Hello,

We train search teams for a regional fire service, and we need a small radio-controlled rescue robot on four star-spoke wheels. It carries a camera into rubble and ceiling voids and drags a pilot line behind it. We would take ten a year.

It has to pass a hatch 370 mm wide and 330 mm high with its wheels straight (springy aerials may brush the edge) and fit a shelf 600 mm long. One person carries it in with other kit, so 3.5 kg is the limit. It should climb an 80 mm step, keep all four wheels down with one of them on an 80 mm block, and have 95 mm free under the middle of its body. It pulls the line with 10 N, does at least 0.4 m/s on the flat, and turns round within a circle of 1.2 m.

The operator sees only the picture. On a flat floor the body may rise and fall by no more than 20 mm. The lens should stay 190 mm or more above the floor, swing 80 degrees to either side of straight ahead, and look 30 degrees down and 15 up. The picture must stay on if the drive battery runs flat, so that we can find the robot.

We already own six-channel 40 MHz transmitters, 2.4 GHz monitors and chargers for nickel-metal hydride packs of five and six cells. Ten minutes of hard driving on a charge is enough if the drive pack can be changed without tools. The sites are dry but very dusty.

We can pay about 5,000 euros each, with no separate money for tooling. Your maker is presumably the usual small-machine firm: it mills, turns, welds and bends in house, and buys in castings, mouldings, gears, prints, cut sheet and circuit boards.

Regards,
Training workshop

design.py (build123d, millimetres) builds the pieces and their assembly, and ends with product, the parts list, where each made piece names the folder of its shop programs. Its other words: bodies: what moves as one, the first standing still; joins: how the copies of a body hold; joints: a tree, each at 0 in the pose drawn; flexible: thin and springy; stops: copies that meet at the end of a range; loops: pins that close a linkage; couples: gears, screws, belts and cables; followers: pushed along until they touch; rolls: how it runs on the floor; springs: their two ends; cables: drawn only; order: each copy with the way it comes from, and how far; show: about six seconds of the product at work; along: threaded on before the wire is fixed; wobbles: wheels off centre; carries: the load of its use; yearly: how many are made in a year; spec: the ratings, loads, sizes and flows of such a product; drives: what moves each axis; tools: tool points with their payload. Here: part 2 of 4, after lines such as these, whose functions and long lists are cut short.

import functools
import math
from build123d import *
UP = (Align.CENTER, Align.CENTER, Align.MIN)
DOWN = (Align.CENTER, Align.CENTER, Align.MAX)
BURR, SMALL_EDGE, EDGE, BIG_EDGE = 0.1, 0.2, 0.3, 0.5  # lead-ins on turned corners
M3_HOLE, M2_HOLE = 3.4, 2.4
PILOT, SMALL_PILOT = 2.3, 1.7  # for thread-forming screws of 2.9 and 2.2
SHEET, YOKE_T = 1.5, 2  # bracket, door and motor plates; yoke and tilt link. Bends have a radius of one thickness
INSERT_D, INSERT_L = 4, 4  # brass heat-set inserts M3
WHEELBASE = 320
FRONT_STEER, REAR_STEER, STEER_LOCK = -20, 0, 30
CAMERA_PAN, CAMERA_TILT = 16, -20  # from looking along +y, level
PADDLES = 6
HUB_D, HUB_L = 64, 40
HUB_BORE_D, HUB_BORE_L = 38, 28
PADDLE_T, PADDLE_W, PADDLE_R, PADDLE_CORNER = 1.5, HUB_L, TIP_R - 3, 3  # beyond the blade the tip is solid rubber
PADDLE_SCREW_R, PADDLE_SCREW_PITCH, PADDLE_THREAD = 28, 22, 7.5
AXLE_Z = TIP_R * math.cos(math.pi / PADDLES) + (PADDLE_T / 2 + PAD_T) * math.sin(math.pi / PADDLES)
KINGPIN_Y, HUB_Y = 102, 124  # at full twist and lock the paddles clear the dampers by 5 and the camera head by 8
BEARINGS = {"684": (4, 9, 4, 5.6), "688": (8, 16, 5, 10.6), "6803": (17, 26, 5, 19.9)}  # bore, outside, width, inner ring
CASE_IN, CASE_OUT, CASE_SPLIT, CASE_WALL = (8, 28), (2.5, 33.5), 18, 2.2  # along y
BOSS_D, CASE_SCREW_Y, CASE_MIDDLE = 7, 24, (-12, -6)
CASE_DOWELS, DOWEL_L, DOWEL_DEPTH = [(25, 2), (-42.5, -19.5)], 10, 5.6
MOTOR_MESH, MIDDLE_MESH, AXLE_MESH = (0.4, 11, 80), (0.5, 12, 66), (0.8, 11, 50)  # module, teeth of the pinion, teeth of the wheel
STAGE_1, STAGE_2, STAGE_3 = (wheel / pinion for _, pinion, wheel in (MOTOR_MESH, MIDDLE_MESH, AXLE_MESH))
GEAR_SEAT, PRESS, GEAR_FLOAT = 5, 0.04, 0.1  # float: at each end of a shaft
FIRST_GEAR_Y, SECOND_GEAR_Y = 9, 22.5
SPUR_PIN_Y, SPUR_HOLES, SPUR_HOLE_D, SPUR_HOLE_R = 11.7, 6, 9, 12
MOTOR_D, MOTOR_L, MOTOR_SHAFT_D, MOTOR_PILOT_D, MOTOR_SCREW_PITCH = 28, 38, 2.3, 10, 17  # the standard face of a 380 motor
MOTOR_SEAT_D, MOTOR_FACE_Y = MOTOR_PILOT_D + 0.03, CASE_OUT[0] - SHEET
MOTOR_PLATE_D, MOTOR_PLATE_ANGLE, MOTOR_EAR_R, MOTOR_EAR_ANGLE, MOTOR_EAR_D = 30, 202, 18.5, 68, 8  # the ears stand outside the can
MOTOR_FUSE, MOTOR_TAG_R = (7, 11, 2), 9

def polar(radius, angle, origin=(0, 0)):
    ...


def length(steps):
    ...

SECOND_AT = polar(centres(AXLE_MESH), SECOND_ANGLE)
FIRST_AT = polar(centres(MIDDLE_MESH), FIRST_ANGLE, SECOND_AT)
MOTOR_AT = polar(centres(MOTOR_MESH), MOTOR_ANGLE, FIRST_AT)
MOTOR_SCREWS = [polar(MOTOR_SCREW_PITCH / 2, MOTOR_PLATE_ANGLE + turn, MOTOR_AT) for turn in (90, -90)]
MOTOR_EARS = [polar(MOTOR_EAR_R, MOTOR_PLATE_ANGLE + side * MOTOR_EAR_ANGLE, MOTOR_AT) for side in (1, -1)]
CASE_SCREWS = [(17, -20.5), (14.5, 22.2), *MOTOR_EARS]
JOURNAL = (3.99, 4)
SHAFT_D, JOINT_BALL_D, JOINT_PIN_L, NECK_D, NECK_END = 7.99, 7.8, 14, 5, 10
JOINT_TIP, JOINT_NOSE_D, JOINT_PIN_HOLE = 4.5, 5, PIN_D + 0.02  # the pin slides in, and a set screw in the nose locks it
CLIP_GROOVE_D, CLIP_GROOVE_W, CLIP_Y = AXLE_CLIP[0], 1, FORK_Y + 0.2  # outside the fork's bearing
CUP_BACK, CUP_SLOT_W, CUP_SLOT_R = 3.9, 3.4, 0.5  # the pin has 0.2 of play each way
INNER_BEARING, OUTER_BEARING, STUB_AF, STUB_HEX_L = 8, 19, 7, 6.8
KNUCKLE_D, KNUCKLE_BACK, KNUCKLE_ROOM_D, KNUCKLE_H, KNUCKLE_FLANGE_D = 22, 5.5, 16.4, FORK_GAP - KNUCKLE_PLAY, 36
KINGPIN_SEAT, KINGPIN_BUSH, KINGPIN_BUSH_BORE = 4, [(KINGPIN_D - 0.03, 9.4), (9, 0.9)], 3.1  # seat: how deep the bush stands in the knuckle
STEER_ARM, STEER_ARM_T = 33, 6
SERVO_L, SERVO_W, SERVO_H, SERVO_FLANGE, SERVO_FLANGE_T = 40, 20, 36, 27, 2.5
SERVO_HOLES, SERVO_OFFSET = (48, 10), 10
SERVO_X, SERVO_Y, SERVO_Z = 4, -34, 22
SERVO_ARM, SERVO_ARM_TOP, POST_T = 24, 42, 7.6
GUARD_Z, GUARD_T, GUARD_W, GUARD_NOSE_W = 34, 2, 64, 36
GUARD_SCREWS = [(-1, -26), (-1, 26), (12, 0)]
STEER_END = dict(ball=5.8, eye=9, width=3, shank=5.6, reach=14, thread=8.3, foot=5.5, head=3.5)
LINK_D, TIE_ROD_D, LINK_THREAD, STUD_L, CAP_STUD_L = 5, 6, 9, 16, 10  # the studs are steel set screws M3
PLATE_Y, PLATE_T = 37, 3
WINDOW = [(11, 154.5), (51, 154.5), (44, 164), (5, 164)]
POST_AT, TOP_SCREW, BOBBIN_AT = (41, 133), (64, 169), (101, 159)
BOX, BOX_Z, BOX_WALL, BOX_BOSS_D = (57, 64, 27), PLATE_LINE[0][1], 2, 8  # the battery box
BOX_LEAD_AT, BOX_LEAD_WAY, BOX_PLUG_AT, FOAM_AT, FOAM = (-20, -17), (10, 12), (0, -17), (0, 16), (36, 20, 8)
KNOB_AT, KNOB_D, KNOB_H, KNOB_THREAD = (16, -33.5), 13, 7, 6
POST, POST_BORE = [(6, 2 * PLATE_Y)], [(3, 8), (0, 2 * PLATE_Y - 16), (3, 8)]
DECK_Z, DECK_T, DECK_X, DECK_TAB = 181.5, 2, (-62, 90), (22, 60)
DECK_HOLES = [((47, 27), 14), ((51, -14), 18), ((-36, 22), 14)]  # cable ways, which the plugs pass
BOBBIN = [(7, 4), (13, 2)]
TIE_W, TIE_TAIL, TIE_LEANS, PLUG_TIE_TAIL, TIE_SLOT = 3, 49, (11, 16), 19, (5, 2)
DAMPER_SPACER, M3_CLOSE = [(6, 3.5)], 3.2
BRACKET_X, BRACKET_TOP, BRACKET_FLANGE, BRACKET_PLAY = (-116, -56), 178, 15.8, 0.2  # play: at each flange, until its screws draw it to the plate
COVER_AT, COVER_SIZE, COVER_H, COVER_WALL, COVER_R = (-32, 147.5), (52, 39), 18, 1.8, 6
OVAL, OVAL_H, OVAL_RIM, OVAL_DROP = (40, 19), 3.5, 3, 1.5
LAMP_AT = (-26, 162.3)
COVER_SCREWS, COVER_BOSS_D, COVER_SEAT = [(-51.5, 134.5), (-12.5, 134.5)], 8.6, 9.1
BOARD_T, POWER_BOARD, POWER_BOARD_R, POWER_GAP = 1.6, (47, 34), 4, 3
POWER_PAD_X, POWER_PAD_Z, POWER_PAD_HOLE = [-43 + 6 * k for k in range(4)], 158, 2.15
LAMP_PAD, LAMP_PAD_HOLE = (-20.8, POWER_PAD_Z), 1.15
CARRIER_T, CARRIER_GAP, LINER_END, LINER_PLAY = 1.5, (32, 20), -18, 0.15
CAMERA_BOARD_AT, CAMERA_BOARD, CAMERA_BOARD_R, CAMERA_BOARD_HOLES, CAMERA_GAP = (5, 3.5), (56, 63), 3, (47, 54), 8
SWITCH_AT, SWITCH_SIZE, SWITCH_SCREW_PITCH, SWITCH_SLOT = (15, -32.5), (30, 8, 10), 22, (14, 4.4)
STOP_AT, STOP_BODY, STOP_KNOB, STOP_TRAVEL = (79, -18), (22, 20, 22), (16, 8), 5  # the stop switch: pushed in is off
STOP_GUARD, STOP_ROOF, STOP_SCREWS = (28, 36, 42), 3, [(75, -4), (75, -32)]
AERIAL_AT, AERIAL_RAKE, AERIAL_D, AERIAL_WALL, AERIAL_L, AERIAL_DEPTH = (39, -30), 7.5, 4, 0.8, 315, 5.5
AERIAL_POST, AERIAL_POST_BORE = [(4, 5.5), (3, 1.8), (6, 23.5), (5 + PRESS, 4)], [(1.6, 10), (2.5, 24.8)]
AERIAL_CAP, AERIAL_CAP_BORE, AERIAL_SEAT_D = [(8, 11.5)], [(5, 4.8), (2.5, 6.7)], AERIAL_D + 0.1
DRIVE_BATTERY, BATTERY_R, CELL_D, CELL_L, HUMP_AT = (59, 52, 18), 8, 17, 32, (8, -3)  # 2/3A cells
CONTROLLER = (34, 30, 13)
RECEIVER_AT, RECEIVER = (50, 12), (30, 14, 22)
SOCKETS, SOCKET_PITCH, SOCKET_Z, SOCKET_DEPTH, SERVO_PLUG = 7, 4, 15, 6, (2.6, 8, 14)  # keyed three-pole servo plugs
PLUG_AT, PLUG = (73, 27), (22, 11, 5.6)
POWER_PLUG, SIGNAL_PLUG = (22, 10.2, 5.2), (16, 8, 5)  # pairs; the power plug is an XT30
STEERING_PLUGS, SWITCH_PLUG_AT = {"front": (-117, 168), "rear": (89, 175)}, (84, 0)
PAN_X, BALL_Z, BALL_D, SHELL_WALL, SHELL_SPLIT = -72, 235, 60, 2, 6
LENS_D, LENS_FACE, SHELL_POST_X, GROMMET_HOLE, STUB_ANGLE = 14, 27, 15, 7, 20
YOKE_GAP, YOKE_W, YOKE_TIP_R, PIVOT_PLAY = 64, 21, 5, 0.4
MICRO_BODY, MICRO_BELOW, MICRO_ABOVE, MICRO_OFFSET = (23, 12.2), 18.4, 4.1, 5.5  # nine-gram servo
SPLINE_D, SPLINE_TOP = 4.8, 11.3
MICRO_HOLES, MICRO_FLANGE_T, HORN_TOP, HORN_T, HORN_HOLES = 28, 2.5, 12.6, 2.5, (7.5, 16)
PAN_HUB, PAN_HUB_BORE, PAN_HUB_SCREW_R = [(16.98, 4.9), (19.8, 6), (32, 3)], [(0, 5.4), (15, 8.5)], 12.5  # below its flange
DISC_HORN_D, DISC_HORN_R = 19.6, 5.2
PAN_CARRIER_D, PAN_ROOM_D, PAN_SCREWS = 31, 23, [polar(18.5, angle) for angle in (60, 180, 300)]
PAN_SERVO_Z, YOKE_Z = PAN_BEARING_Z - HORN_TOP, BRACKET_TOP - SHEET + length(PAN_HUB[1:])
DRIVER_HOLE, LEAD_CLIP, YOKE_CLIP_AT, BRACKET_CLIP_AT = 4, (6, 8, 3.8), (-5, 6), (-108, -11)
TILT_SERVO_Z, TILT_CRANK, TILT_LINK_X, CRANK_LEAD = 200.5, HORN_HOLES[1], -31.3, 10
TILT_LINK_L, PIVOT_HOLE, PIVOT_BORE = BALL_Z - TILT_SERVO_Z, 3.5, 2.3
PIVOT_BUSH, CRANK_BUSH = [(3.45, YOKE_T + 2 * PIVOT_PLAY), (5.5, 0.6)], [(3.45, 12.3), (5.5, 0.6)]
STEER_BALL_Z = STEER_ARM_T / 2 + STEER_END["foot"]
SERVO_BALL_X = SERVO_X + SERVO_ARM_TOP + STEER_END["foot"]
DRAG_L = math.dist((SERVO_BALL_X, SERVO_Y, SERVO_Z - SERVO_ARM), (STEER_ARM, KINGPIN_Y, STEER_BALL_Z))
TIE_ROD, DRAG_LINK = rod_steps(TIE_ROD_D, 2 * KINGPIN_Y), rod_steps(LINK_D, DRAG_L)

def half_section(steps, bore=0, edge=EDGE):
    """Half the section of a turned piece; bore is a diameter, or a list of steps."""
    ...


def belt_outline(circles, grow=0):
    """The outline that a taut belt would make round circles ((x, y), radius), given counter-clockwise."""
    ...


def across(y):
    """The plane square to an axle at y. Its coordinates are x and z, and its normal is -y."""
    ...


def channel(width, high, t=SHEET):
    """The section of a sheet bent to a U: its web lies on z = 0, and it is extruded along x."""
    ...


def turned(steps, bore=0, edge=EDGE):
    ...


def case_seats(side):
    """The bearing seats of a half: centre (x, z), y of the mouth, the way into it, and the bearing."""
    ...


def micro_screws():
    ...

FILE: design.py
def board_posts():
    return [(CAMERA_BOARD_AT[0] + i * CAMERA_BOARD_HOLES[0] / 2, CAMERA_BOARD_AT[1] + j * CAMERA_BOARD_HOLES[1] / 2) for i in (-1, 1) for j in (-1, 1)]


def switch_screws():
    return [(SWITCH_AT[0] + side * SWITCH_SCREW_PITCH / 2, SWITCH_AT[1]) for side in (-1, 1)]


def make_deck():
    """Its four tabs lie in slots of the side plates."""
    with BuildPart() as part:
        with BuildSketch():
            with Locations((sum(DECK_X) / 2, 0)):
                Rectangle(DECK_X[1] - DECK_X[0], 2 * PLATE_Y - 0.4)
            with GridLocations(sum(DECK_TAB), 0, 2, 1):
                Rectangle(DECK_TAB[1] - DECK_TAB[0], 2 * (PLATE_Y + PLATE_T))
            with Locations((PAN_X, 0)):
                Circle(20, mode=Mode.SUBTRACT)
            with Locations(SWITCH_AT):
                SlotOverall(*SWITCH_SLOT, mode=Mode.SUBTRACT)
            with Locations((PLUG_AT[0] - PLUG[0] / 4, PLUG_AT[1])), GridLocations(0, PLUG[1] + TIE_SLOT[1], 1, 2):
                SlotOverall(*TIE_SLOT, mode=Mode.SUBTRACT)
            for places, d in ((board_posts(), M3_HOLE), (switch_screws(), M2_HOLE), (STOP_SCREWS, M3_CLOSE), ([AERIAL_AT], 4.2), *(([at], d) for at, d in DECK_HOLES)):
                with Locations(*places):
                    Circle(d / 2, mode=Mode.SUBTRACT)
        extrude(amount=DECK_T)
    return part.part


def make_stop_guard():
    """Holds the stop switch down on the deck. Its walls stand higher than the knob, which fingers reach from both sides."""
    room = STOP_BODY[0] + 0.4
    with BuildPart() as part:
        with BuildSketch():
            RectangleRounded(*STOP_GUARD[:2], 3)
        extrude(amount=STOP_GUARD[2])
        fillet(part.faces().sort_by(Axis.Z)[-1].edges(), 2)
        Box(room, STOP_BODY[1] + 0.4, STOP_BODY[2], align=UP, mode=Mode.SUBTRACT)
        Cylinder(STOP_KNOB[0] / 2 + 0.5, STOP_GUARD[2], align=UP, mode=Mode.SUBTRACT)  # the knob passes it
        with Locations((0, 0, STOP_BODY[2] + STOP_ROOF)):
            Box(room, 2 * STOP_GUARD[1], STOP_GUARD[2], align=UP, mode=Mode.SUBTRACT)
        with Locations((STOP_GUARD[0] / 2, 0, 0)):
            Box(8, 12, 15, align=UP, mode=Mode.SUBTRACT)  # for the two leads
        with Locations(*((x - STOP_AT[0], y - STOP_AT[1], 0) for x, y in STOP_SCREWS)):
            Cylinder(PILOT / 2, 9, align=UP, mode=Mode.SUBTRACT)
    return part.part


def make_bobbin():
    """The button at each end of the near plate, for spare lead."""
    return turned(BOBBIN, [(3, length(BOBBIN))])


def on_cover(x, z):
    return x - COVER_AT[0], z - COVER_AT[1]


def make_side_cover():
    """The box over the power board, with a raised oval on its face. Two screws, driven from outside, free it and the fuse."""
    with BuildPart() as part:
        with BuildSketch():
            RectangleRounded(*COVER_SIZE, COVER_R)
        extrude(amount=COVER_H)
        fillet(part.faces().sort_by(Axis.Z)[-1].edges(), 2.5)
        with BuildSketch(Plane.XY.offset(COVER_H)):
            with Locations((0, -OVAL_DROP)):
                SlotOverall(*OVAL)
                SlotOverall(OVAL[0] - 2 * OVAL_RIM, OVAL[1] - 2 * OVAL_RIM, mode=Mode.SUBTRACT)
        extrude(amount=OVAL_H)
        fillet(part.faces().sort_by(Axis.Z)[-1].edges(), 1.2)
        with BuildSketch():
            RectangleRounded(COVER_SIZE[0] - 2 * COVER_WALL, COVER_SIZE[1] - 2 * COVER_WALL, COVER_R - COVER_WALL)
        extrude(amount=COVER_H - COVER_WALL, mode=Mode.SUBTRACT)
        with Locations(*((*on_cover(*at), POWER_GAP + BOARD_T) for at in COVER_SCREWS)):
            Cylinder(COVER_BOSS_D / 2, COVER_H - COVER_WALL - POWER_GAP - BOARD_T, align=UP)
        with Locations(*((*on_cover(*at), COVER_H) for at in COVER_SCREWS)):
            CounterBoreHole(M3_HOLE / 2, 3.1, COVER_H - COVER_SEAT)
        with Locations(on_cover(*LAMP_AT)):
            Hole(1.6)
    return part.part


def make_board_carrier():
    """Holds the power board off the side plate; its collar lines the plate's window, so that no lead touches a cut edge."""
    with BuildSketch(mode=Mode.PRIVATE) as window:
        Polygon(*(on_cover(min(-x, LINER_END), z) for x, z in WINDOW[::-1]), align=None)
        fillet(window.vertices(), 2)
    with BuildPart() as part:
        with BuildSketch():
            RectangleRounded(*POWER_BOARD, POWER_BOARD_R)
            with Locations((0, -POWER_BOARD[1] / 2)):
                Rectangle(*CARRIER_GAP, align=(Align.CENTER, Align.MIN), mode=Mode.SUBTRACT)
        extrude(amount=CARRIER_T)
        extrude(offset(window.sketch, -LINER_PLAY, mode=Mode.PRIVATE), PLATE_T + 0.5, dir=(0, 0, -1))
        extrude(offset(window.sketch, -LINER_PLAY - CARRIER_T, mode=Mode.PRIVATE), 2 * PLATE_T, both=True, mode=Mode.SUBTRACT)
        with Locations(*(on_cover(*at) for at in COVER_SCREWS)):
            Cylinder(BOSS_D / 2, POWER_GAP, align=UP)
            Hole(M3_HOLE / 2)
    return part.part


def make_power_board():
    with BuildPart() as part:
        with BuildSketch():
            RectangleRounded(*POWER_BOARD, POWER_BOARD_R)
            with Locations(*(on_cover(*at) for at in COVER_SCREWS)):
                Circle(M3_CLOSE / 2, mode=Mode.SUBTRACT)
            with Locations(*(on_cover(x, POWER_PAD_Z) for x in POWER_PAD_X)):
                Circle(POWER_PAD_HOLE / 2, mode=Mode.SUBTRACT)
            with Locations(on_cover(*LAMP_PAD)):
                Circle(LAMP_PAD_HOLE / 2, mode=Mode.SUBTRACT)
        extrude(amount=BOARD_T)
    return part.part


def make_camera_board():
    with BuildPart() as part:
        with BuildSketch():
            RectangleRounded(*CAMERA_BOARD, CAMERA_BOARD_R)
            with GridLocations(*CAMERA_BOARD_HOLES, 2, 2):
                Circle(M3_CLOSE / 2, mode=Mode.SUBTRACT)
        extrude(amount=BOARD_T)
    return part.part


def make_aerial_post():
    return turned(AERIAL_POST, AERIAL_POST_BORE, SMALL_EDGE)


def aerial_seat():
    """Where the tube stands in its cap, leaning back."""
    rise = AERIAL_DEPTH * math.cos(math.radians(AERIAL_RAKE))
    return Pos(0, 0, length(AERIAL_CAP) - rise) * Rot(0, AERIAL_RAKE, 0)


def make_aerial_cap():
    with BuildPart() as part:
        revolve(half_section(AERIAL_CAP, AERIAL_CAP_BORE), Axis.Z)
        with Locations(aerial_seat()):
            Cylinder(AERIAL_SEAT_D / 2, 2 * AERIAL_DEPTH, align=UP, mode=Mode.SUBTRACT)
            Cone(0, AERIAL_SEAT_D / 2, 0.3 * AERIAL_SEAT_D, align=DOWN, mode=Mode.SUBTRACT)
    return part.part


def make_aerial_tube():
    with BuildPart() as part:
        Cylinder(AERIAL_D / 2, AERIAL_L, align=UP)
        Hole(AERIAL_D / 2 - AERIAL_WALL)
    return part.part


# ---------------------------------------------------------------- camera head

def make_pan_carrier():
    """Hangs under the bracket, with the pan bearing in its top and the pan servo's tabs on z = 0."""
    _, outside, width, _ = BEARINGS["6803"]
    with BuildPart() as part:
        with BuildSketch():
            Circle(PAN_CARRIER_D / 2)
            for x, y in PAN_SCREWS:
                add(belt_outline([((x, y), BOSS_D / 2 + 0.2), ((x / 2, y / 2), BOSS_D)]))
        extrude(amount=HORN_TOP + width)
        with Locations((0, 0, HORN_TOP + width)):
            CounterSinkHole((outside - PRESS) / 2, outside / 2 + 0.4, width, 90)
            Cylinder(PAN_ROOM_D / 2, HORN_TOP + width - MICRO_ABOVE, align=DOWN, mode=Mode.SUBTRACT)
        with BuildSketch():
            with Locations((-MICRO_OFFSET, 0)):
                Rectangle(MICRO_BODY[0] + 0.3, MICRO_BODY[1] + 0.6)
            with Locations(*micro_screws()):
                Circle(SMALL_PILOT / 2)
        extrude(amount=MICRO_ABOVE + 0.9, mode=Mode.SUBTRACT)
        with Locations(*((*at, HORN_TOP + width) for at in PAN_SCREWS)):
            Cylinder(PILOT / 2, 9, align=DOWN, mode=Mode.SUBTRACT)
    return part.part


def make_pan_hub():
    """Carries the yoke on the pan bearing, whose inner ring it clamps against the disc horn; the servo only turns it."""
    with BuildPart() as part:
        revolve(half_section(PAN_HUB, PAN_HUB_BORE), Axis.Z)
        with GridLocations(0, 2 * DISC_HORN_R, 1, 2):
            Hole(M2_HOLE / 2)
        with GridLocations(2 * PAN_HUB_SCREW_R, 0, 2, 1):
            Hole(1.5)  # tapped M3
    return part.part


def driver_holes():
    """Heights on the yoke's +x arm at which a driver reaches the tilt servo's three screws."""
    return [TILT_SERVO_Z - YOKE_Z - x for x, _ in ((0, 0), *micro_screws())]


def make_yoke():
    """The origin is under the base, on the pan axis; the tilt servo sits in a window of the -x arm, its tabs inside."""
    pivot, servo = BALL_Z - YOKE_Z, TILT_SERVO_Z - YOKE_Z
    with BuildPart() as part:
        extrude(Rot(0, 0, 90) * channel(YOKE_GAP + 2 * YOKE_T, pivot + YOKE_TIP_R + 1, YOKE_T), YOKE_W / 2, both=True)
        for side, shoulder in ((1, 10), (-1, servo + MICRO_OFFSET + MICRO_HOLES / 2 - 4)):
            with BuildSketch(Plane.YZ):
                with Locations((0, shoulder)):
                    Rectangle(2 * YOKE_W, pivot, align=(Align.CENTER, Align.MIN))
                add(belt_outline([((0, shoulder), YOKE_W / 2), ((0, pivot), YOKE_TIP_R)]), mode=Mode.SUBTRACT)
                with Locations((0, pivot)):
                    Circle(PIVOT_HOLE / 2)
                if side < 0:
                    with Locations((0, servo + MICRO_OFFSET)):
                        Rectangle(MICRO_BODY[1] + 0.4, MICRO_BODY[0] + 0.4)
                    with Locations(*((0, servo - x) for x, _ in micro_screws())):
                        Circle(1)
                else:
                    with Locations(*((0, z) for z in driver_holes())):
                        Circle(DRIVER_HOLE / 2)
            extrude(amount=side * YOKE_GAP, mode=Mode.SUBTRACT)
        with BuildSketch():
            with GridLocations(2 * PAN_HUB_SCREW_R, 0, 2, 1):
                Circle(M3_CLOSE / 2)
        extrude(amount=YOKE_T, mode=Mode.SUBTRACT)
    return part.part


def crank_pin():
    """(y, z) of the ball's crank pin, behind the tilt axis."""
    return polar(TILT_CRANK, 180 + CRANK_LEAD)


def make_rear_shell():
    """The camera looks along y and tilts about x. This half has the pivots, the crank pin and the lead's grommet."""
    inner = BALL_D / 2 - SHELL_WALL
    with BuildPart() as part:
        Sphere(BALL_D / 2, rotation=(90, 0, 0))
        for side in (1, -1):
            with Locations(Plane((side * (YOKE_GAP / 2 - PIVOT_PLAY), 0, 0), z_dir=(side, 0, 0))):
                Cylinder(4, 5, align=DOWN)
        with Locations(Plane((TILT_LINK_X + YOKE_T + PIVOT_PLAY, *crank_pin()), z_dir=(-1, 0, 0))):
            Cylinder(3, 8.5, align=DOWN)
        with BuildPart(mode=Mode.SUBTRACT):
            Sphere(inner, rotation=(90, 0, 0))
            for side in (1, -1):
                with Locations(Plane((side * (inner - 4.5), 0, 0), z_dir=(side, 0, 0))):
                    Cylinder(3.5, 7, align=UP, mode=Mode.SUBTRACT)
                with Locations(Plane((side * SHELL_POST_X, SHELL_SPLIT - BOARD_T, 0), z_dir=(0, 1, 0))):
                    Cylinder(2.8, BALL_D, align=DOWN, mode=Mode.SUBTRACT)
            with Locations(Plane((TILT_LINK_X + YOKE_T + PIVOT_PLAY, *crank_pin()), z_dir=(-1, 0, 0))):
                Cylinder(3, 8.5, align=DOWN, mode=Mode.SUBTRACT)
        split(bisect_by=across(SHELL_SPLIT), keep=Keep.TOP)
        for origin, way, d, depth in (*(((side * YOKE_GAP / 2, 0, 0), (side, 0, 0), SMALL_PILOT, 7.2) for side in (1, -1)), ((TILT_LINK_X + YOKE_T, *crank_pin()), (-1, 0, 0), SMALL_PILOT, 7.2),
                                      *(((side * SHELL_POST_X, SHELL_SPLIT, 0), (0, 1, 0), SMALL_PILOT, 9) for side in (1, -1)), ((0, -BALL_D / 2, 0), (0, -1, 0), GROMMET_HOLE, 4),
                                      ((0, *polar(BALL_D / 2, 90 + STUB_ANGLE)), (0, *polar(1, 90 + STUB_ANGLE)), 2, 4)):
            with Locations(Plane(origin, z_dir=way)):
                Cylinder(d / 2, depth, align=DOWN, mode=Mode.SUBTRACT)
    return part.part


def make_front_shell():
    """Its two screws also clamp the camera module's board."""
    inner = BALL_D / 2 - SHELL_WALL
    lip = math.sqrt(inner ** 2 - SHELL_SPLIT ** 2) - 0.35
    with BuildPart() as part:
        Sphere(BALL_D / 2, rotation=(90, 0, 0))
        with BuildPart(mode=Mode.SUBTRACT):
            Sphere(inner, rotation=(90, 0, 0))
            split(bisect_by=across(LENS_FACE - SHELL_WALL), keep=Keep.TOP)
            with Locations(*(Plane((side * SHELL_POST_X, 0, 0), z_dir=(0, 1, 0)) for side in (1, -1))):
                Cylinder(3.8, BALL_D, align=UP, mode=Mode.SUBTRACT)
        split(bisect_by=across(SHELL_SPLIT), keep=Keep.BOTTOM)
        split(bisect_by=across(LENS_FACE), keep=Keep.TOP)
        with BuildSketch():
            Polygon((lip - 1.2, SHELL_SPLIT - 1.5), (lip, SHELL_SPLIT - 1.5), (lip, SHELL_SPLIT + 0.3), (lip + 0.7, SHELL_SPLIT + 0.3), (lip - 0.3, SHELL_SPLIT + 4), (lip - 1.2, SHELL_SPLIT + 4), align=None)
        revolve(axis=Axis.Y)
        with Locations(Plane((0, LENS_FACE, 0), z_dir=(0, 1, 0))):
            CounterSinkHole(LENS_D / 2 + 0.2, LENS_D / 2 + 1.2, 4, 90)
        with Locations(*(Plane((side * SHELL_POST_X, BALL_D / 2, 0), z_dir=(0, 1, 0)) for side in (1, -1))):
            CounterBoreHole(M2_HOLE / 2, 2.4, BALL_D / 2 - SHELL_SPLIT - 3, BALL_D / 2)
    return part.part


def make_tilt_link():
    with BuildPart() as part:
        with BuildSketch():
            SlotCenterToCenter(TILT_LINK_L, 6.5)
            with GridLocations(TILT_LINK_L, 0, 2, 1):
                Circle(PIVOT_HOLE / 2, mode=Mode.SUBTRACT)
        extrude(amount=YOKE_T)
    return part.part


def make_pivot_bush():
    return turned(PIVOT_BUSH, PIVOT_BORE, BURR)


def make_crank_bush():
    return turned(CRANK_BUSH, PIVOT_BORE, BURR)


# ---------------------------------------------------------------- bought parts

HEADS = {"ISO4762": {2: (3.8, 2), 2.5: (4.5, 2.5), 3: (5.5, 3)}, "ISO7380": {3: (5.7, 1.65)}, "ISO7045": {2: (4, 1.6)}, "TAPPING": {2.2: (4.2, 1.83), 2.9: (5.5, 2.41)}}
NUTS = {("ISO10511", 2): (4, 1.6, 2.2), ("ISO10511", 3): (5.5, 2.4, 4), ("ISO10511", 4): (7, 3.2, 5), ("ISO10511", 5): (8, 4.7, 6.2)}


def make_screw(standard, d, long):
    head, high = HEADS[standard][d]
    point = (0.1 * d, 0.8 * d) if standard == "TAPPING" else (0.38 * d, 0.12 * d)
    crown = {"ISO4762": [(0.5, 0.9), (0.45, 1)], "ISO7380": [(0.5, 0.15), (0.46, 0.4), (0.34, 0.78), (0.2, 1)]}.get(standard, [(0.5, 0.5), (0.44, 0.78), (0.3, 1)])
    with BuildPart() as part:
        with BuildSketch(Plane.XZ):
            Polygon((0, -long), (point[0], -long), (d / 2, point[1] - long), (d / 2, 0), (head / 2, 0), *((r * head, z * high) for r, z in crown), (0, high), align=None)
        revolve(axis=Axis.Z)
        with BuildSketch(Plane.XY.offset(high)):
            if standard in ("ISO4762", "ISO7380"):
                RegularPolygon(d * (0.4 if standard == "ISO4762" else 0.33), 6, major_radius=False)
            else:
                Rectangle(0.5 * head, 0.2 * d)
                Rectangle(0.2 * d, 0.5 * head)
        extrude(amount=-0.55 * high, mode=Mode.SUBTRACT)
    return part.part


def make_nut(standard, d):
    flats, metal, high = NUTS[standard, d]
    with BuildPart() as part:
        with BuildSketch():
            RegularPolygon(flats / 2, 6, major_radius=False)
        extrude(amount=metal)
        Cylinder(0.45 * flats, high, align=UP)
        Hole(d / 2)
    return part.part


def make_ring(bore, outside, high):
    """A washer, a plain spacer or, with no bore, a light pipe."""
    with BuildPart() as part:
        Cylinder(outside / 2, high, align=UP)
        if bore:
            Hole(bore / 2)
    return part.part


def make_pin(d, long):
    return turned([(d, long)], 0, SMALL_EDGE)


def make_clip(groove, outside, thick):
    """An E-clip; its mouth faces +x."""
    jaw = [(0, 0.417 * groove), (outside / 7, 0.417 * groove), (outside / 2, 0.357 * outside)]
    with BuildPart() as part:
        with BuildSketch():
            Circle(outside / 2)
            Circle(groove / 2, mode=Mode.SUBTRACT)
            Polygon(*((x, -y) for x, y in jaw), *jaw[::-1], align=None, mode=Mode.SUBTRACT)
        extrude(amount=thick)
    return part.part


def make_set_screw(long):
    """M3 with a flat point; its socket is at z = 0."""
    with BuildPart() as part:
        Cylinder(1.5, long, align=DOWN)
        chamfer(part.edges().sort_by(Axis.Z)[0], 0.36)
        with BuildSketch():
            RegularPolygon(0.75, 6, major_radius=False)
        extrude(amount=-1.5, mode=Mode.SUBTRACT)
    return part.part


def make_insert():
    with BuildPart() as part:
        Cylinder(INSERT_D / 2, INSERT_L, align=DOWN)
        Hole(1.5)
    return part.part


def make_thumb_screw():
    with BuildPart() as part:
        Cylinder(KNOB_D / 2, KNOB_H, align=UP)
        chamfer(part.edges().filter_by(GeomType.CIRCLE), BIG_EDGE)
        with PolarLocations(KNOB_D / 2 + 0.4, 16):
            Hole(0.8)
        Cylinder(1.5, KNOB_THREAD, align=DOWN)
    return part.part


def make_o_ring(bore, cord):
    with BuildPart() as part:
        Torus((bore + cord) / 2, cord / 2)
    return part.part


def make_inner_ring(size):
    bore, _, width, ring = BEARINGS[size]
    return make_ring(bore, ring, width)


def make_outer_ring(size):
    _, outside, width, ring = BEARINGS[size]
    return make_ring(ring + 0.1, outside, width)


def make_ball_end(ball, eye, width, shank, reach, thread, **_):
    """The ball's centre is the origin, the eye's axis is y, and the shank points along z."""
    with BuildPart() as part:
        Cylinder(eye / 2, width, rotation=(90, 0, 0))
        with BuildSketch(Plane.XZ):
            Polygon((0, eye / 2 - 1), (width / 2, eye / 2 - 1), (shank / 2, eye / 2 + 3), (shank / 2, reach), (0, reach), align=None)
        revolve(axis=Axis.Z)
        Sphere(ball / 2 + 0.03, rotation=(90, 0, 0), mode=Mode.SUBTRACT)
        with Locations((0, 0, reach)):
            Cylinder(1.5, thread, align=DOWN, mode=Mode.SUBTRACT)
    return part.part


def make_ball(ball, foot, head, **_):
    """The hollow ball of a ball end; its foot points along -z."""
    neck = math.sqrt(ball * ball / 4 - 4)
    with BuildPart() as part:
        with BuildSketch(Plane.XZ):
            with BuildLine():
                ThreePointArc((2, -neck), (ball / 2, 0), (2, neck))
                Polyline((2, neck), (2, head), (1.52, head), (1.52, -foot), (3, -foot), (3, 0.8 - foot), (2, 2.2 - foot), (2, -neck))
            make_face()
        revolve(axis=Axis.Z)
    return part.part


def make_motor():
    """The can of a 380 motor; its face is z = 0 and its shaft points along z."""
    with BuildPart() as part:
        Cylinder(MOTOR_D / 2, MOTOR_L, align=DOWN)
        fillet(part.edges().filter_by(GeomType.CIRCLE), 1)
        Cylinder(MOTOR_PILOT_D / 2, 2.5, align=UP)
        with Locations((0, 0, -MOTOR_L)):
            Cylinder(4.5, 2, align=DOWN)
        with Locations((0, 0, -4)):
            Cylinder(8.6, MOTOR_L - 8, align=DOWN, mode=Mode.SUBTRACT)
        Hole(MOTOR_SHAFT_D / 2 + 0.02)
        with GridLocations(0, MOTOR_SCREW_PITCH, 1, 2):
            Cylinder(1.25, 4, align=DOWN, mode=Mode.SUBTRACT)
    return part.part


def make_rotor():
    with BuildPart() as part:
        with Locations((0, 0, -MOTOR_L - 2)):
            Cylinder(MOTOR_SHAFT_D / 2, MOTOR_L + 15, align=UP)
        with Locations((0, 0, -4.1)):
            Cylinder(8.3, MOTOR_L - 8.2, align=DOWN)
    return part.part


def make_servo():
    """A standard servo: its bottom is z = 0, its shaft is the z axis, and its length lies along x."""
    with BuildPart() as part:
        with BuildSketch():
            with Locations((SERVO_OFFSET, 0)):
                RectangleRounded(SERVO_L, SERVO_W, 1.5)
        extrude(amount=SERVO_H)
        with BuildSketch(Plane.XY.offset(SERVO_FLANGE)):
            with Locations((SERVO_OFFSET, 0)):
                RectangleRounded(SERVO_L + 15, SERVO_W - 1, 1.5)
                with GridLocations(*SERVO_HOLES, 2, 2):
                    Circle(1.7, mode=Mode.SUBTRACT)
        extrude(amount=SERVO_FLANGE_T)
        Cylinder(6.5, SERVO_H + 1.5, align=UP)
        with Locations((0, 0, SERVO_H + 1.5)):
            Cylinder(3, 6, align=DOWN, mode=Mode.SUBTRACT)
    return part.part


def make_servo_arm():
    with BuildPart() as part:
        with BuildSketch(Plane.XY.offset(SERVO_ARM_TOP)):
            add(belt_outline([((0, 0), 5.5), ((SERVO_ARM, 0), 3.5)]))
            with Locations((SERVO_ARM, 0)):
                Circle(1.5, mode=Mode.SUBTRACT)
        extrude(amount=-4)
        with Locations((0, 0, SERVO_H - 4.4)):
            Cylinder(2.95, 8, align=UP)
    return part.part


def make_micro_servo():
    """The origin is on the shaft, in the upper face of the mounting tabs."""
    with BuildPart() as part:
        with Locations((-MICRO_OFFSET, 0, -MICRO_BELOW)):
            Box(*MICRO_BODY, MICRO_BELOW + MICRO_ABOVE, align=UP)
        with BuildSketch():
            with Locations((-MICRO_OFFSET, 0)):
                Rectangle(MICRO_HOLES + 4.4, MICRO_BODY[1])
            with Locations(*micro_screws()):
                Circle(1.1, mode=Mode.SUBTRACT)
        extrude(amount=-MICRO_FLANGE_T)
        Cylinder(5.8, MICRO_ABOVE + 4, align=UP)
        with Locations((-6, 0, 0)):
            Cylinder(2.7, MICRO_ABOVE + 4, align=UP)
        with Locations((0, 0, MICRO_ABOVE + 4)):
            Cylinder(2.45, 5, align=DOWN, mode=Mode.SUBTRACT)
    return part.part


def make_horn():
    with BuildPart() as part:
        with BuildSketch(Plane.XY.offset(HORN_TOP)):
            for side in (1, -1):
                add(belt_outline([((0, 0), 3.6), ((side * HORN_HOLES[1], 0), 2.3)]))
            with Locations(*((side * r, 0) for r in HORN_HOLES for side in (1, -1))):
                Circle(1, mode=Mode.SUBTRACT)
        extrude(amount=-HORN_T)
        with Locations((0, 0, HORN_TOP)):
            Cylinder(3.5, 4, align=DOWN)
        with Locations((0, 0, SPLINE_TOP)):
            Cylinder(SPLINE_D / 2, 4, align=DOWN, mode=Mode.SUBTRACT)
        Hole(1.1)
    return part.part


def make_disc_horn():
    with BuildPart() as part:
        with Locations((0, 0, HORN_TOP)):
            Cylinder(DISC_HORN_D / 2, HORN_T, align=DOWN)
            Cylinder(3.5, 4, align=DOWN)
        with Locations((0, 0, SPLINE_TOP)):
            Cylinder(SPLINE_D / 2, 4, align=DOWN, mode=Mode.SUBTRACT)
        Hole(1.1)
        with GridLocations(0, 2 * DISC_HORN_R, 1, 2):
            Hole(1)
    return part.part


def make_spline():
    with BuildPart() as part:
        with Locations((0, 0, SPLINE_TOP)):
            Cylinder(SPLINE_D / 2, SPLINE_TOP - MICRO_ABOVE + 0.9, align=DOWN)
            Cylinder(1, 4, align=DOWN, mode=Mode.SUBTRACT)
    return part.part


def make_camera_module():
    """Sensor board, lens and video transmitter; the lens points along z from the board's front."""
    with BuildPart() as part:
        with BuildSketch():
            RectangleRounded(38, 30, 6)
            with GridLocations(2 * SHELL_POST_X, 0, 2, 1):
                Circle(M2_HOLE / 2, mode=Mode.SUBTRACT)
        extrude(amount=-BOARD_T)
        Box(16, 16, 6, align=UP)
        Cylinder(LENS_D / 2, LENS_FACE - SHELL_SPLIT, align=UP)
        Box(22, 22, 9, align=DOWN)
        with Locations((0, 0, LENS_FACE - SHELL_SPLIT)):
            Cone(2.5, 5.5, 1.5, align=DOWN, mode=Mode.SUBTRACT)
    return part.part


def make_grommet():
    return turned([(GROMMET_HOLE + 0.4, 3), (11, 2.5)], 2.8, 0.6)


def make_block(size, corner):
    """A cased unit standing on z = 0."""
    with BuildPart() as part:
        Box(*size, align=UP)
        fillet(part.edges().filter_by(Axis.Z), corner)
    return part.part


def make_drive_battery():
    with BuildPart() as part:
        with BuildSketch(Plane.YZ):
            with Locations((0, DRIVE_BATTERY[2] / 2)):
                RectangleRounded(*DRIVE_BATTERY[1:], BATTERY_R)
        extrude(amount=DRIVE_BATTERY[0] / 2, both=True)
    return part.part


def make_camera_battery():
    """Five cells in shrink sleeve, two lying on three."""
    r, rise = CELL_D / 2 + 0.4, CELL_D * math.sin(math.radians(60))
    with BuildPart() as part:
        with BuildSketch(Plane.XZ):
            add(belt_outline([((-CELL_D, r), r), ((CELL_D, r), r), ((CELL_D / 2, r + rise), r), ((-CELL_D / 2, r + rise), r)]))
        extrude(amount=CELL_L / 2, both=True)
        fillet(part.faces().filter_by(Plane.XZ).edges(), 2.5)
    return part.part


def make_controller():
    with BuildPart() as part:
        add(make_block(CONTROLLER, 2))
        with Locations((0, 0, CONTROLLER[2])), GridLocations(0, 4, 1, 7):
            Box(CONTROLLER[0], 2, 4, align=DOWN, mode=Mode.SUBTRACT)
    return part.part


def sockets():
    """(x, z) of the receiver's sockets: pan, tilt, front steering, throttle, supply, rear steering, pilot lamp."""
    return [(SOCKET_PITCH * (k - (SOCKETS - 1) / 2), SOCKET_Z) for k in range(SOCKETS)]


def make_receiver():
    with BuildPart() as part:
        add(make_block(RECEIVER, 1.5))
        with BuildSketch(across(-RECEIVER[1] / 2)):
            with Locations(*sockets()):
                RectangleRounded(SERVO_PLUG[0] - PRESS, SERVO_PLUG[1] - PRESS, BIG_EDGE)
        extrude(amount=-SOCKET_DEPTH, mode=Mode.SUBTRACT)
    return part.part


def make_plug(size):
    """A plug in its socket, lying along x on z = 0; they part at the seam, and the bevels are the key."""
    with BuildPart() as part:
        Box(*size, align=UP)
        chamfer(part.edges().filter_by(Axis.X).group_by(Axis.Y)[-1], 1.2)
        with Locations((0, 0, size[2])):
            Box(0.4, size[1], 0.6, mode=Mode.SUBTRACT)
    return part.part


def make_lead_clip():
    with BuildPart() as part:
        add(make_block(LEAD_CLIP, 1))
        with Locations((0, 0, LEAD_CLIP[2] / 2)):
            Box(LEAD_CLIP[0], LEAD_CLIP[1] - 3, LEAD_CLIP[2] - 1.4, mode=Mode.SUBTRACT)
    return part.part


def make_switch():
    with BuildPart() as part:
        add(make_block(SWITCH_SIZE, 1))
        with Locations((0, 0, SWITCH_SIZE[2])):
            Box(9, 4.2, 4, align=DOWN, mode=Mode.SUBTRACT)
        with GridLocations(SWITCH_SCREW_PITCH, 0, 2, 1):
            Hole(M2_HOLE / 2)
    return part.part


def make_slider():
    return make_block((5, 4, 6.5), 0.5)


def make_stop_switch():
    """Its two terminals are on its +x side."""
    with BuildPart() as part:
        add(make_block(STOP_BODY, 1))
        with Locations((0, 0, STOP_BODY[2])):
            Cylinder(3.1, 12, align=DOWN, mode=Mode.SUBTRACT)
    return part.part


def make_stop_knob():
    """The knob stands on z = 0, and its stem points down into the switch."""
    with BuildPart() as part:
        Cylinder(STOP_KNOB[0] / 2, STOP_KNOB[1], align=UP)
        Cylinder(3, STOP_ROOF + STOP_TRAVEL + 6.5, align=DOWN)
    return part.part


def make_swivel():
    """A snap swivel for the pilot line, hanging from its clip: clip, eye, barrel, ring."""
    with BuildPart() as part:
        Torus(7, 0.6, rotation=(90, 0, 0))
        with Locations((5, 0, -9.4)):
            Torus(4, 0.6, rotation=(90, 0, 0))
        with Locations((5, 0, -13)):
            Cylinder(1.8, 9, align=DOWN)
            Cylinder(0.5, 18, align=DOWN)
        with Locations((5, 0, -37.3)):
            Torus(6.5, 0.8, rotation=(90, 0, 0))
    return part.part


def make_cable_tie(held, tail):
    """Drawn tight round the circles held; its head lies on the last of them, and its tail stands free along x."""
    (x, y), r = held[-1]
    with BuildPart() as part:
        with BuildSketch():
            add(belt_outline(held, 1))
            with Locations((x, y + r + 0.2)):
                Rectangle(tail, 1.2, align=(Align.MIN, Align.MIN))
                Rectangle(4.5, 3.5, align=(Align.CENTER, Align.MIN))
            add(belt_outline(held), mode=Mode.SUBTRACT)
        extrude(amount=TIE_W / 2, both=True)
    return part.part


def make_post_tie():
    """Round a cross post and the fixed half of the motor plug that lies on it."""
    r, y = POST[0][0] / 2, POWER_PLUG[1] / 2 - 0.2
    top = 0.2 - r - POWER_PLUG[2]
    return make_cable_tie([*((at, 0.3) for at in ((-r, y), (top, y), (top, -y), (-r, -y))), ((0, 0), r)], TIE_TAIL)


def make_plug_tie():
    """Through the deck and round the fixed half of the battery plug."""
    low, top, y = 0.2 - DECK_T, PLUG[2] - 0.2, PLUG[1] / 2 - 0.2
    return make_cable_tie([(at, 0.3) for at in ((low, y), (low, -y), (top, -y), (top, y))], PLUG_TIE_TAIL)


# ---------------------------------------------------------------- where each copy lies, what it moves with, and when it goes in
# Every machine screw and stud without a lock nut goes in with medium thread locker, which also seals the dampers' studs; the gears and cups are greased.

PLACES, BODIES, WHEELS = {}, {"frame": []}, {}

JOINS, JOINTS, LOOPS, COUPLES, FOLLOWERS, STOPS, SPRINGS, DRIVES, ORDER = ([] for _ in range(9))
ORIGIN, FLIP = Location(), Rot(180, 0, 0)
SIDE_NAMES = {"front": {1: "front left", -1: "front right"}, "rear": {1: "rear right", -1: "rear left"}}
FIRST_PADDLE = {"front left": 2, "front right": 1, "rear right": 4, "rear left": 5}  # the seat of each hub that is filled first
AXLES = {"front": Pos(-WHEELBASE / 2, 0, AXLE_Z) * Rot(0, 0, 180), "rear": Pos(WHEELBASE / 2, 0, AXLE_Z)}
STEER = {"front": FRONT_STEER, "rear": REAR_STEER}
YOKE = Pos(PAN_X, 0, YOKE_Z) * Rot(0, 0, CAMERA_PAN)
BALL = YOKE * Pos(0, 0, BALL_Z - YOKE_Z) * Rot(CAMERA_TILT, 0, 0)
DECK_TOP = DECK_Z + DECK_T
BOARD_TOP = DECK_TOP + CAMERA_GAP + BOARD_T
COVER = Location(Plane((COVER_AT[0], -PLATE_Y - PLATE_T, COVER_AT[1]), x_dir=(1, 0, 0), z_dir=(0, -1, 0)))
AERIAL_TOP = Pos(*AERIAL_AT, DECK_TOP + AERIAL_POST[2][1])
STOP_PLACE = Pos(*STOP_AT, DECK_TOP)
BOX_TOP = BOX_Z + BOX[2]
DECK_PLUG, BOX_PLUG = Pos(*PLUG_AT, DECK_TOP), Pos(*BOX_PLUG_AT, BOX_TOP - BOX_WALL) * FLIP
POST_TIES = {end: Rot(0, 0, turn) * Pos(POST_AT[0], 0, POST_AT[1]) * Rot(90, 0, -90 - lean) for end, turn, lean in (("rear", 0, TIE_LEANS[0]), ("front", 180, -TIE_LEANS[1]))}
MOTOR_PLUGS = {end: tie * Pos(-POST[0][0] / 2, 0, -POWER_PLUG[0] / 4) * Rot(0, -90, 0) for end, tie in POST_TIES.items()}
SIGNAL_PLUGS = {"switch": Pos(*SWITCH_PLUG_AT, DECK_Z) * Rot(180, 0, 90),
                **{end: Pos(x, (SHEET + BRACKET_PLAY) * (end == "front") - PLATE_Y, z) * Rot(-90, 0, 0) for end, (x, z) in STEERING_PLUGS.items()}}
SERVO_PLUGS = [Pos(RECEIVER_AT[0] + x, RECEIVER_AT[1] - RECEIVER[1] / 2 + SOCKET_DEPTH, DECK_TOP + z) * Rot(90, 0, 0) for x, z in sockets()]


def spot(place, *point):
    return [round(v, 4) for v in (place * Pos(*point or (0, 0, 0))).position]


def heading(place, *way):
    return [round(v, 6) for v in (place * Pos(*way or (0, 0, 1))).position - place.position]


def facing(origin, z, x=None):
    return Location(Plane(origin, x_dir=x, z_dir=z))


def on_y(at, y, way=1, spin=0):
    """A place at (x, z) whose axis points along y."""
    c, s = polar(1, spin)
    return facing((at[0], y, at[1]), (0, way, 0), (c, 0, s))


def put(piece, place, body="frame"):
    PLACES.setdefault(piece, []).append(place)
    name = f"{piece}-{len(PLACES[piece])}"
    BODIES.setdefault(body, []).append(name)
    return name


def bring(steps, copies, place=None, travel=0, way=(0, 0, 1)):
    steps.append({"put": copies, **({"from": heading(place, *way), "travel": travel} if steps else {})})


def fit(steps, piece, place, body="frame", travel=10, way=(0, 0, 1), join=None):
    """One copy, brought in along one of its own axes, and joined to another if join = (copy, how)."""
    name = put(piece, place, body)
    bring(steps, [name], place, travel, way)
    if join:
        JOINS.append([name, *join])
    return name


def fit_all(steps, piece, places, body="frame", travel=10, way=(0, 0, 1)):
    names = [put(piece, place, body) for place in places]
    bring(steps, names, places[0], travel, way)
    return names


def fit_group(steps, name, inner, place, travel, way=(0, 0, 1)):
    steps.append({"group": name, "steps": inner})
    steps.append({"put": ["@" + name], "from": heading(place, *way), "travel": travel})


def joint(name, kind, on, moves, place, axis=(0, 0, 1), **more):
    JOINTS.append({"name": name, "type": kind, "on": on, "moves": moves, "at": spot(place), "axis": heading(place, *axis), **more})


def at_rest(end):
    return {f"{name} spring": 0 for name in SIDE_NAMES[end].values()}


def loop(a, b, place, **more):
    LOOPS.append({"between": [a, b], "at": spot(place), "axis": heading(place), **more})


def fit_bearing(steps, size, place, seat, fixed, turning, way=1):
    rings = [put(f"Bearing {size} outer ring", place, fixed), put(f"Bearing {size} inner ring", place, turning)]
    bring(steps, rings, place, 40, (0, 0, way))
    JOINS.append([rings[0], seat, "press"])  # the shaft is a slip fit in the inner ring; a shoulder, a hub or a clip keeps the bearing in its seat


def fit_inserts(steps, places, host, body="frame"):
    JOINS.extend([insert, host, "press"] for insert in fit_all(steps, "Insert M3", places, body))


def aimed(start, end, eye):
    """The place of a ball end at start whose shank points at end, and whose eye lies as near the way eye as it can."""
    z = (Vector(end) - Vector(start)).normalized()
    return facing(start, z, Vector(eye).cross(z))


def fit_ball_end(steps, kind, place, body, ball, owner):
    bring(steps, [put(f"{kind} end", place, body), put(f"{kind} ball", ball, owner)], place, 12, (0, 0, -1))


def fit_link(steps, piece, rod, kind, body, balls, owners, way, travel):
    """A rod with its studs and both its ball ends, built aside and offered up to its pivots."""
    inner, ends = [], [Vector(spot(ball)) for ball in balls]
    start = ((ends[1] - ends[0]).length - length(rod)) / 2
    fit(inner, piece, aimed(*ends, heading(balls[0])) * Pos(0, 0, start), body)
    for k in (0, 1):
        place = aimed(ends[k], ends[1 - k], heading(balls[k]))
        fit(inner, "Stud M3x16", place * Pos(0, 0, start - STUD_L / 2) * FLIP, body)
        fit_ball_end(inner, kind, place, body, balls[k], owners[k])
    fit_group(steps, body, inner, ORIGIN, travel, way)


def lay_wheel(steps, name, knuckle):
    """knuckle: the place whose z runs outward along the wheel shaft, from the kingpin."""
    body, inner, tyre = f"{name} wheel", [], []
    place = knuckle * Pos(0, 0, HUB_Y - KINGPIN_Y)
    fit(inner, "Star hub", place, body)
    for k in range(PADDLES):
        blade_at = place * Rot(0, 0, -(FIRST_PADDLE[name] + k) * 360 / PADDLES) * Pos(0, PADDLE_T / 2, HUB_L / 2) * Rot(90, 0, 0)
        paddle = fit(inner, "Paddle" if k else "First paddle", blade_at, body, 20, (1, 0, 0))
        fit_all(inner, "Screw M3x8", [blade_at * Pos(PADDLE_SCREW_R, s * PADDLE_SCREW_PITCH / 2, PADDLE_T) for s in (1, -1)], body)
        tyre.append(fit(inner, "Paddle tread", blade_at, body, 5, join=(paddle, "glue")))
        for pad in (blade_at * Pos(0, 0, PADDLE_T), blade_at * FLIP):
            tyre.append(fit(inner, "Paddle pad", pad, body, 5, join=(paddle, "glue")))
    fit_group(steps, body, inner, place, 30)
    floor = place * Pos(0, 0, HUB_L - HUB_BORE_L)
    fit(steps, "Washer M5", floor, body, 35)
    fit(steps, "Lock nut M5", floor * Pos(0, 0, 1), body, 35)
    WHEELS[name] = [body, *tyre]


def lay_knuckle(steps, end, side, axle_shaft):
    name, axle = SIDE_NAMES[end][side], f"{end} axle"
    body, wheel = f"{name} knuckle", f"{name} wheel"
    kingpin = AXLES[end] * Pos(0, side * KINGPIN_Y, 0) * Rot(0, 0, STEER[end])
    place = kingpin * (ORIGIN if side > 0 else FLIP)
    out = place * Rot(-90, 0, 0)
    turning, shaft_end = f"{end} shaft", AXLES[end] * on_y((0, 0), 0, side)
    fit(steps, "E-clip", shaft_end * Pos(0, 0, CLIP_Y + 0.05), turning, 20, (-1, 0, 0), (axle_shaft, "snap"))
    pin = fit(steps, "Pin 3x14", shaft_end * Pos(0, 0, KINGPIN_Y) * Rot(0, 90, 0) * Pos(0, 0, -JOINT_PIN_L / 2), turning, 20)
    fit(steps, "Set screw M3x3", shaft_end * Pos(0, 0, KINGPIN_Y + JOINT_TIP), turning)
    shaft = fit(steps, "Wheel shaft", out * Pos(0, 0, -CUP_BACK), wheel, 15)
    inner, width = [], BEARINGS["688"][2]
    knuckle = fit(inner, "Knuckle", place, body)
    seats = [kingpin * turn * Pos(0, 0, KNUCKLE_H / 2 - KINGPIN_SEAT) for turn in (ORIGIN, FLIP)]
    for seat in seats:
        fit_inserts(inner, [seat], knuckle, body)
    fit_bearing(inner, "688", out * Pos(0, 0, INNER_BEARING), knuckle, body, wheel, -1)
    fit(inner, "Bearing spacer", out * Pos(0, 0, INNER_BEARING + width), wheel, 15)
    fit_bearing(inner, "688", out * Pos(0, 0, OUTER_BEARING), knuckle, body, wheel)
    fit_group(steps, body, inner, out, 55)
    for seat in seats:
        fit(steps, "Kingpin bush", seat, body, 12)
        fit(steps, "Screw M3x14", seat * Pos(0, 0, length(KINGPIN_BUSH)), body, 15)
    fit(steps, "Hex adapter", out * Pos(0, 0, OUTER_BEARING + width), wheel, 22)
    joint(f"{name} kingpin", "hinge", axle, body, kingpin, range=[-STEER_LOCK - STEER[end], STEER_LOCK - STEER[end]])
    joint(wheel, "hinge", body, wheel, kingpin, (0, 1, 0))
    FOLLOWERS.append({"joint": wheel, "between": [shaft, pin], "pushed": True})  # the pin drives the cup's slot both ways, at any steering angle
    return kingpin, out


def meshed(at, mate_at, mesh):
    """The spin of a pinion whose mate has a tooth on +x."""
    _, teeth, mate_teeth = mesh
    toward = math.degrees(math.atan2(mate_at[1] - at[1], mate_at[0] - at[0]))
    return toward - (180 - mate_teeth * (toward + 180)) / teeth


def lay_gearbox(steps, end):
    at, axle = AXLES[end], f"{end} axle"
    shaft, second, first, rotor = (f"{end} {word}" for word in ("shaft", "second shaft", "first shaft", "rotor"))
    case = fit(steps, "Motor case", at, axle)
    fit_inserts(steps, [at * on_y(ear, CASE_OUT[0], -1) for ear in MOTOR_EARS], case, axle)
    cover = []
    halves = {-1: (steps, case), 1: (cover, fit(cover, "Gear case", at, axle))}
    for side, (where, half) in halves.items():
        for (centre, y, way, size), body in zip(case_seats(side), (shaft, first, second, shaft)):
            fit_bearing(where, size, at * on_y(centre, y, way), half, axle, body, -1)
    start = CASE_IN[0] - JOURNAL[1] + GEAR_FLOAT
    gears = {}
    for body, piece, gear, centre, spin, gear_y, way in ((first, "First pinion shaft", "First gear wheel", FIRST_AT, meshed(FIRST_AT, SECOND_AT, MIDDLE_MESH), FIRST_GEAR_Y, -1),
                                                         (shaft, "Axle shaft", "Spur gear", (0, 0), 0, CASE_IN[0], 1),
                                                         (second, "Second pinion shaft", "Second gear wheel", SECOND_AT, meshed(SECOND_AT, (0, 0), AXLE_MESH), SECOND_GEAR_Y, 1)):
        inner = []
        core = fit(inner, piece, at * on_y(centre, 0 if body == shaft else start, 1, spin), body)
        if body == shaft:
            wheel = fit(inner, gear, at * on_y(centre, gear_y + GEAR_FLOAT), body, 105)
            fit(inner, "Pin 3x14", at * Pos(0, SPUR_PIN_Y, -JOINT_PIN_L / 2), body, 25, join=(core, "press"))
        else:
            wheel = fit(inner, gear, at * on_y(centre, gear_y + GEAR_FLOAT), body, 12, (0, 0, way), (core, "press"))
        fit_group(steps, body, inner, at, 140 if body == shaft else 40, (0, 1, 0))
        gears[body] = core, wheel
        if body != shaft:
            joint(body, "hinge", axle, body, at * on_y(centre, CASE_SPLIT))
    fit_all(steps, "Pin 3x10", [at * on_y(dowel, CASE_SPLIT - DOWEL_L / 2) for dowel in CASE_DOWELS], axle, 12)
    fit_group(steps, f"{end} gear case", cover, at, 95, (0, 1, 0))
    fit_all(steps, "Tapping screw 2.9x13", [at * on_y(screw, CASE_SCREW_Y) for screw in CASE_SCREWS], axle, 15)
    face = at * on_y(MOTOR_AT, MOTOR_FACE_Y, 1, MOTOR_PLATE_ANGLE)
    motor = [put("Motor", face, axle), put("Motor rotor", face, rotor)]
    inner = [{"put": motor}]
    pinion = fit(inner, "Motor pinion", at * on_y(MOTOR_AT, FIRST_GEAR_Y - 0.5, 1, meshed(MOTOR_AT, FIRST_AT, MOTOR_MESH)), rotor, join=(motor[1], "press"))
    fit(inner, "Motor fuse", face * Pos(MOTOR_TAG_R, 0, -MOTOR_L) * FLIP, axle, join=(motor[0], "solder"))  # in series, on one tag of the motor
    fit(inner, "Motor plate", face, axle, 16)
    fit_all(inner, "Screw M2.5x5", [at * on_y(screw, CASE_OUT[0]) for screw in MOTOR_SCREWS], axle)
    fit_group(steps, f"{end} motor", inner, face, 14, (0, 0, -1))
    fit_all(steps, "Screw M3x6", [at * on_y(ear, MOTOR_FACE_Y, -1) for ear in MOTOR_EARS], axle, 45)
    joint(rotor, "hinge", axle, rotor, face)
    joint(f"{end} drive", "hinge", axle, shaft, at * on_y((0, 0), CASE_SPLIT))
    COUPLES.extend([{"follows": second, "drive": f"{end} drive", "ratio": -STAGE_3, "between": [gears[second][0], gears[shaft][1]]},
                    {"follows": first, "drive": second, "ratio": -STAGE_2, "between": [gears[first][0], gears[second][1]]},
                    {"follows": rotor, "drive": first, "ratio": -STAGE_1, "between": [pinion, gears[first][1]]}])
    # The motor gives 15 mN m rated, 33.6 mN m at the controller's limit of 5.5 A, and 11,000 rpm; through 181.8 to 1 at 85%, 0.67 m/s at the tips
    DRIVES.append({"joint": f"{end} drive", "by": motor, "rated": 2.3, "peak": 5.1, "speed": 360})
    return gears[shaft][0]


def servo_angle(steer):
    """How far the servo's arm swings from straight down, toward +y, to give that steering angle."""
    x, y = polar(STEER_ARM, steer, (-SERVO_BALL_X, KINGPIN_Y - SERVO_Y))
    z = STEER_BALL_Z - SERVO_Z
    return math.degrees(math.atan2(z, y) + math.asin((x * x + y * y + z * z + SERVO_ARM ** 2 - DRAG_L ** 2) / (2 * SERVO_ARM * math.hypot(y, z))))


def lay_steering(steps, end, kingpins):
    at, axle, arm = AXLES[end], f"{end} axle", f"{end} servo arm"
    knuckles = {side: f"{SIDE_NAMES[end][side]} knuckle" for side in (1, -1)}
    swing = servo_angle(STEER[end])
    case = at * facing((SERVO_X, SERVO_Y, SERVO_Z), (1, 0, 0), (0, 1, 0))
    horn = case * Rot(0, 0, swing - 90)
    servo = [put("Steering servo", case, axle), put("Steering servo arm", horn, arm)]
    bring(steps, servo, case, 35)
    fit_all(steps, "Tapping screw 2.9x9.5", [case * Pos(SERVO_OFFSET + i * SERVO_HOLES[0] / 2, j * SERVO_HOLES[1] / 2, SERVO_FLANGE + SERVO_FLANGE_T) for i in (1, -1) for j in (1, -1)], axle, 12)
    below = {side: kingpins[side] * FLIP * Pos(STEER_ARM, 0, STEER_BALL_Z) for side in (1, -1)}
    above, on_arm = kingpins[1] * Pos(STEER_ARM, 0, STEER_BALL_Z), horn * Pos(SERVO_ARM, 0, SERVO_ARM_TOP + STEER_END["foot"])
    fit_link(steps, "Tie rod", TIE_ROD, "Steering", f"{end} tie rod", (below[1], below[-1]), (knuckles[1], knuckles[-1]), (0, 0, -1), 30)
    fit_link(steps, "Drag link", DRAG_LINK, "Steering", f"{end} drag link", (on_arm, above), (arm, knuckles[1]), heading(at, 1, 0, 0), 30)
    head = Pos(0, 0, STEER_END["head"])
    fit(steps, "Screw M3x12", on_arm * head, arm, 15)
    fit(steps, "Screw M3x30", above * head, knuckles[1], 32)
    fit(steps, "Lock nut M3", below[1] * head, knuckles[1])
    fit(steps, "Screw M3x20", kingpins[-1] * Pos(STEER_ARM, 0, STEER_ARM_T / 2), knuckles[-1], 22)
    fit(steps, "Lock nut M3", below[-1] * head, knuckles[-1])
    guard = fit(steps, "Axle guard", at, axle, 20)
    fit_all(steps, "Tapping screw 2.9x9.5", [at * Pos(*screw, GUARD_Z + GUARD_T) for screw in GUARD_SCREWS], axle, 12)
    joint(f"{end} steering", "hinge", axle, arm, case * Pos(0, 0, SERVO_H), range=[round(servo_angle(s * STEER_LOCK) - swing, 1) for s in (-1, 1)], after=at_rest(end))
    joint(f"{end} drag link", "ball", arm, f"{end} drag link", on_arm)
    loop(f"{end} drag link", knuckles[1], above, type="ball")
    joint(f"{end} tie rod", "ball", knuckles[1], f"{end} tie rod", below[1])
    loop(f"{end} tie rod", knuckles[-1], below[-1], type="ball")
    DRIVES.append({"joint": f"{end} steering", "by": servo, "rated": 0.45, "peak": 1.3, "speed": 300})
    return guard
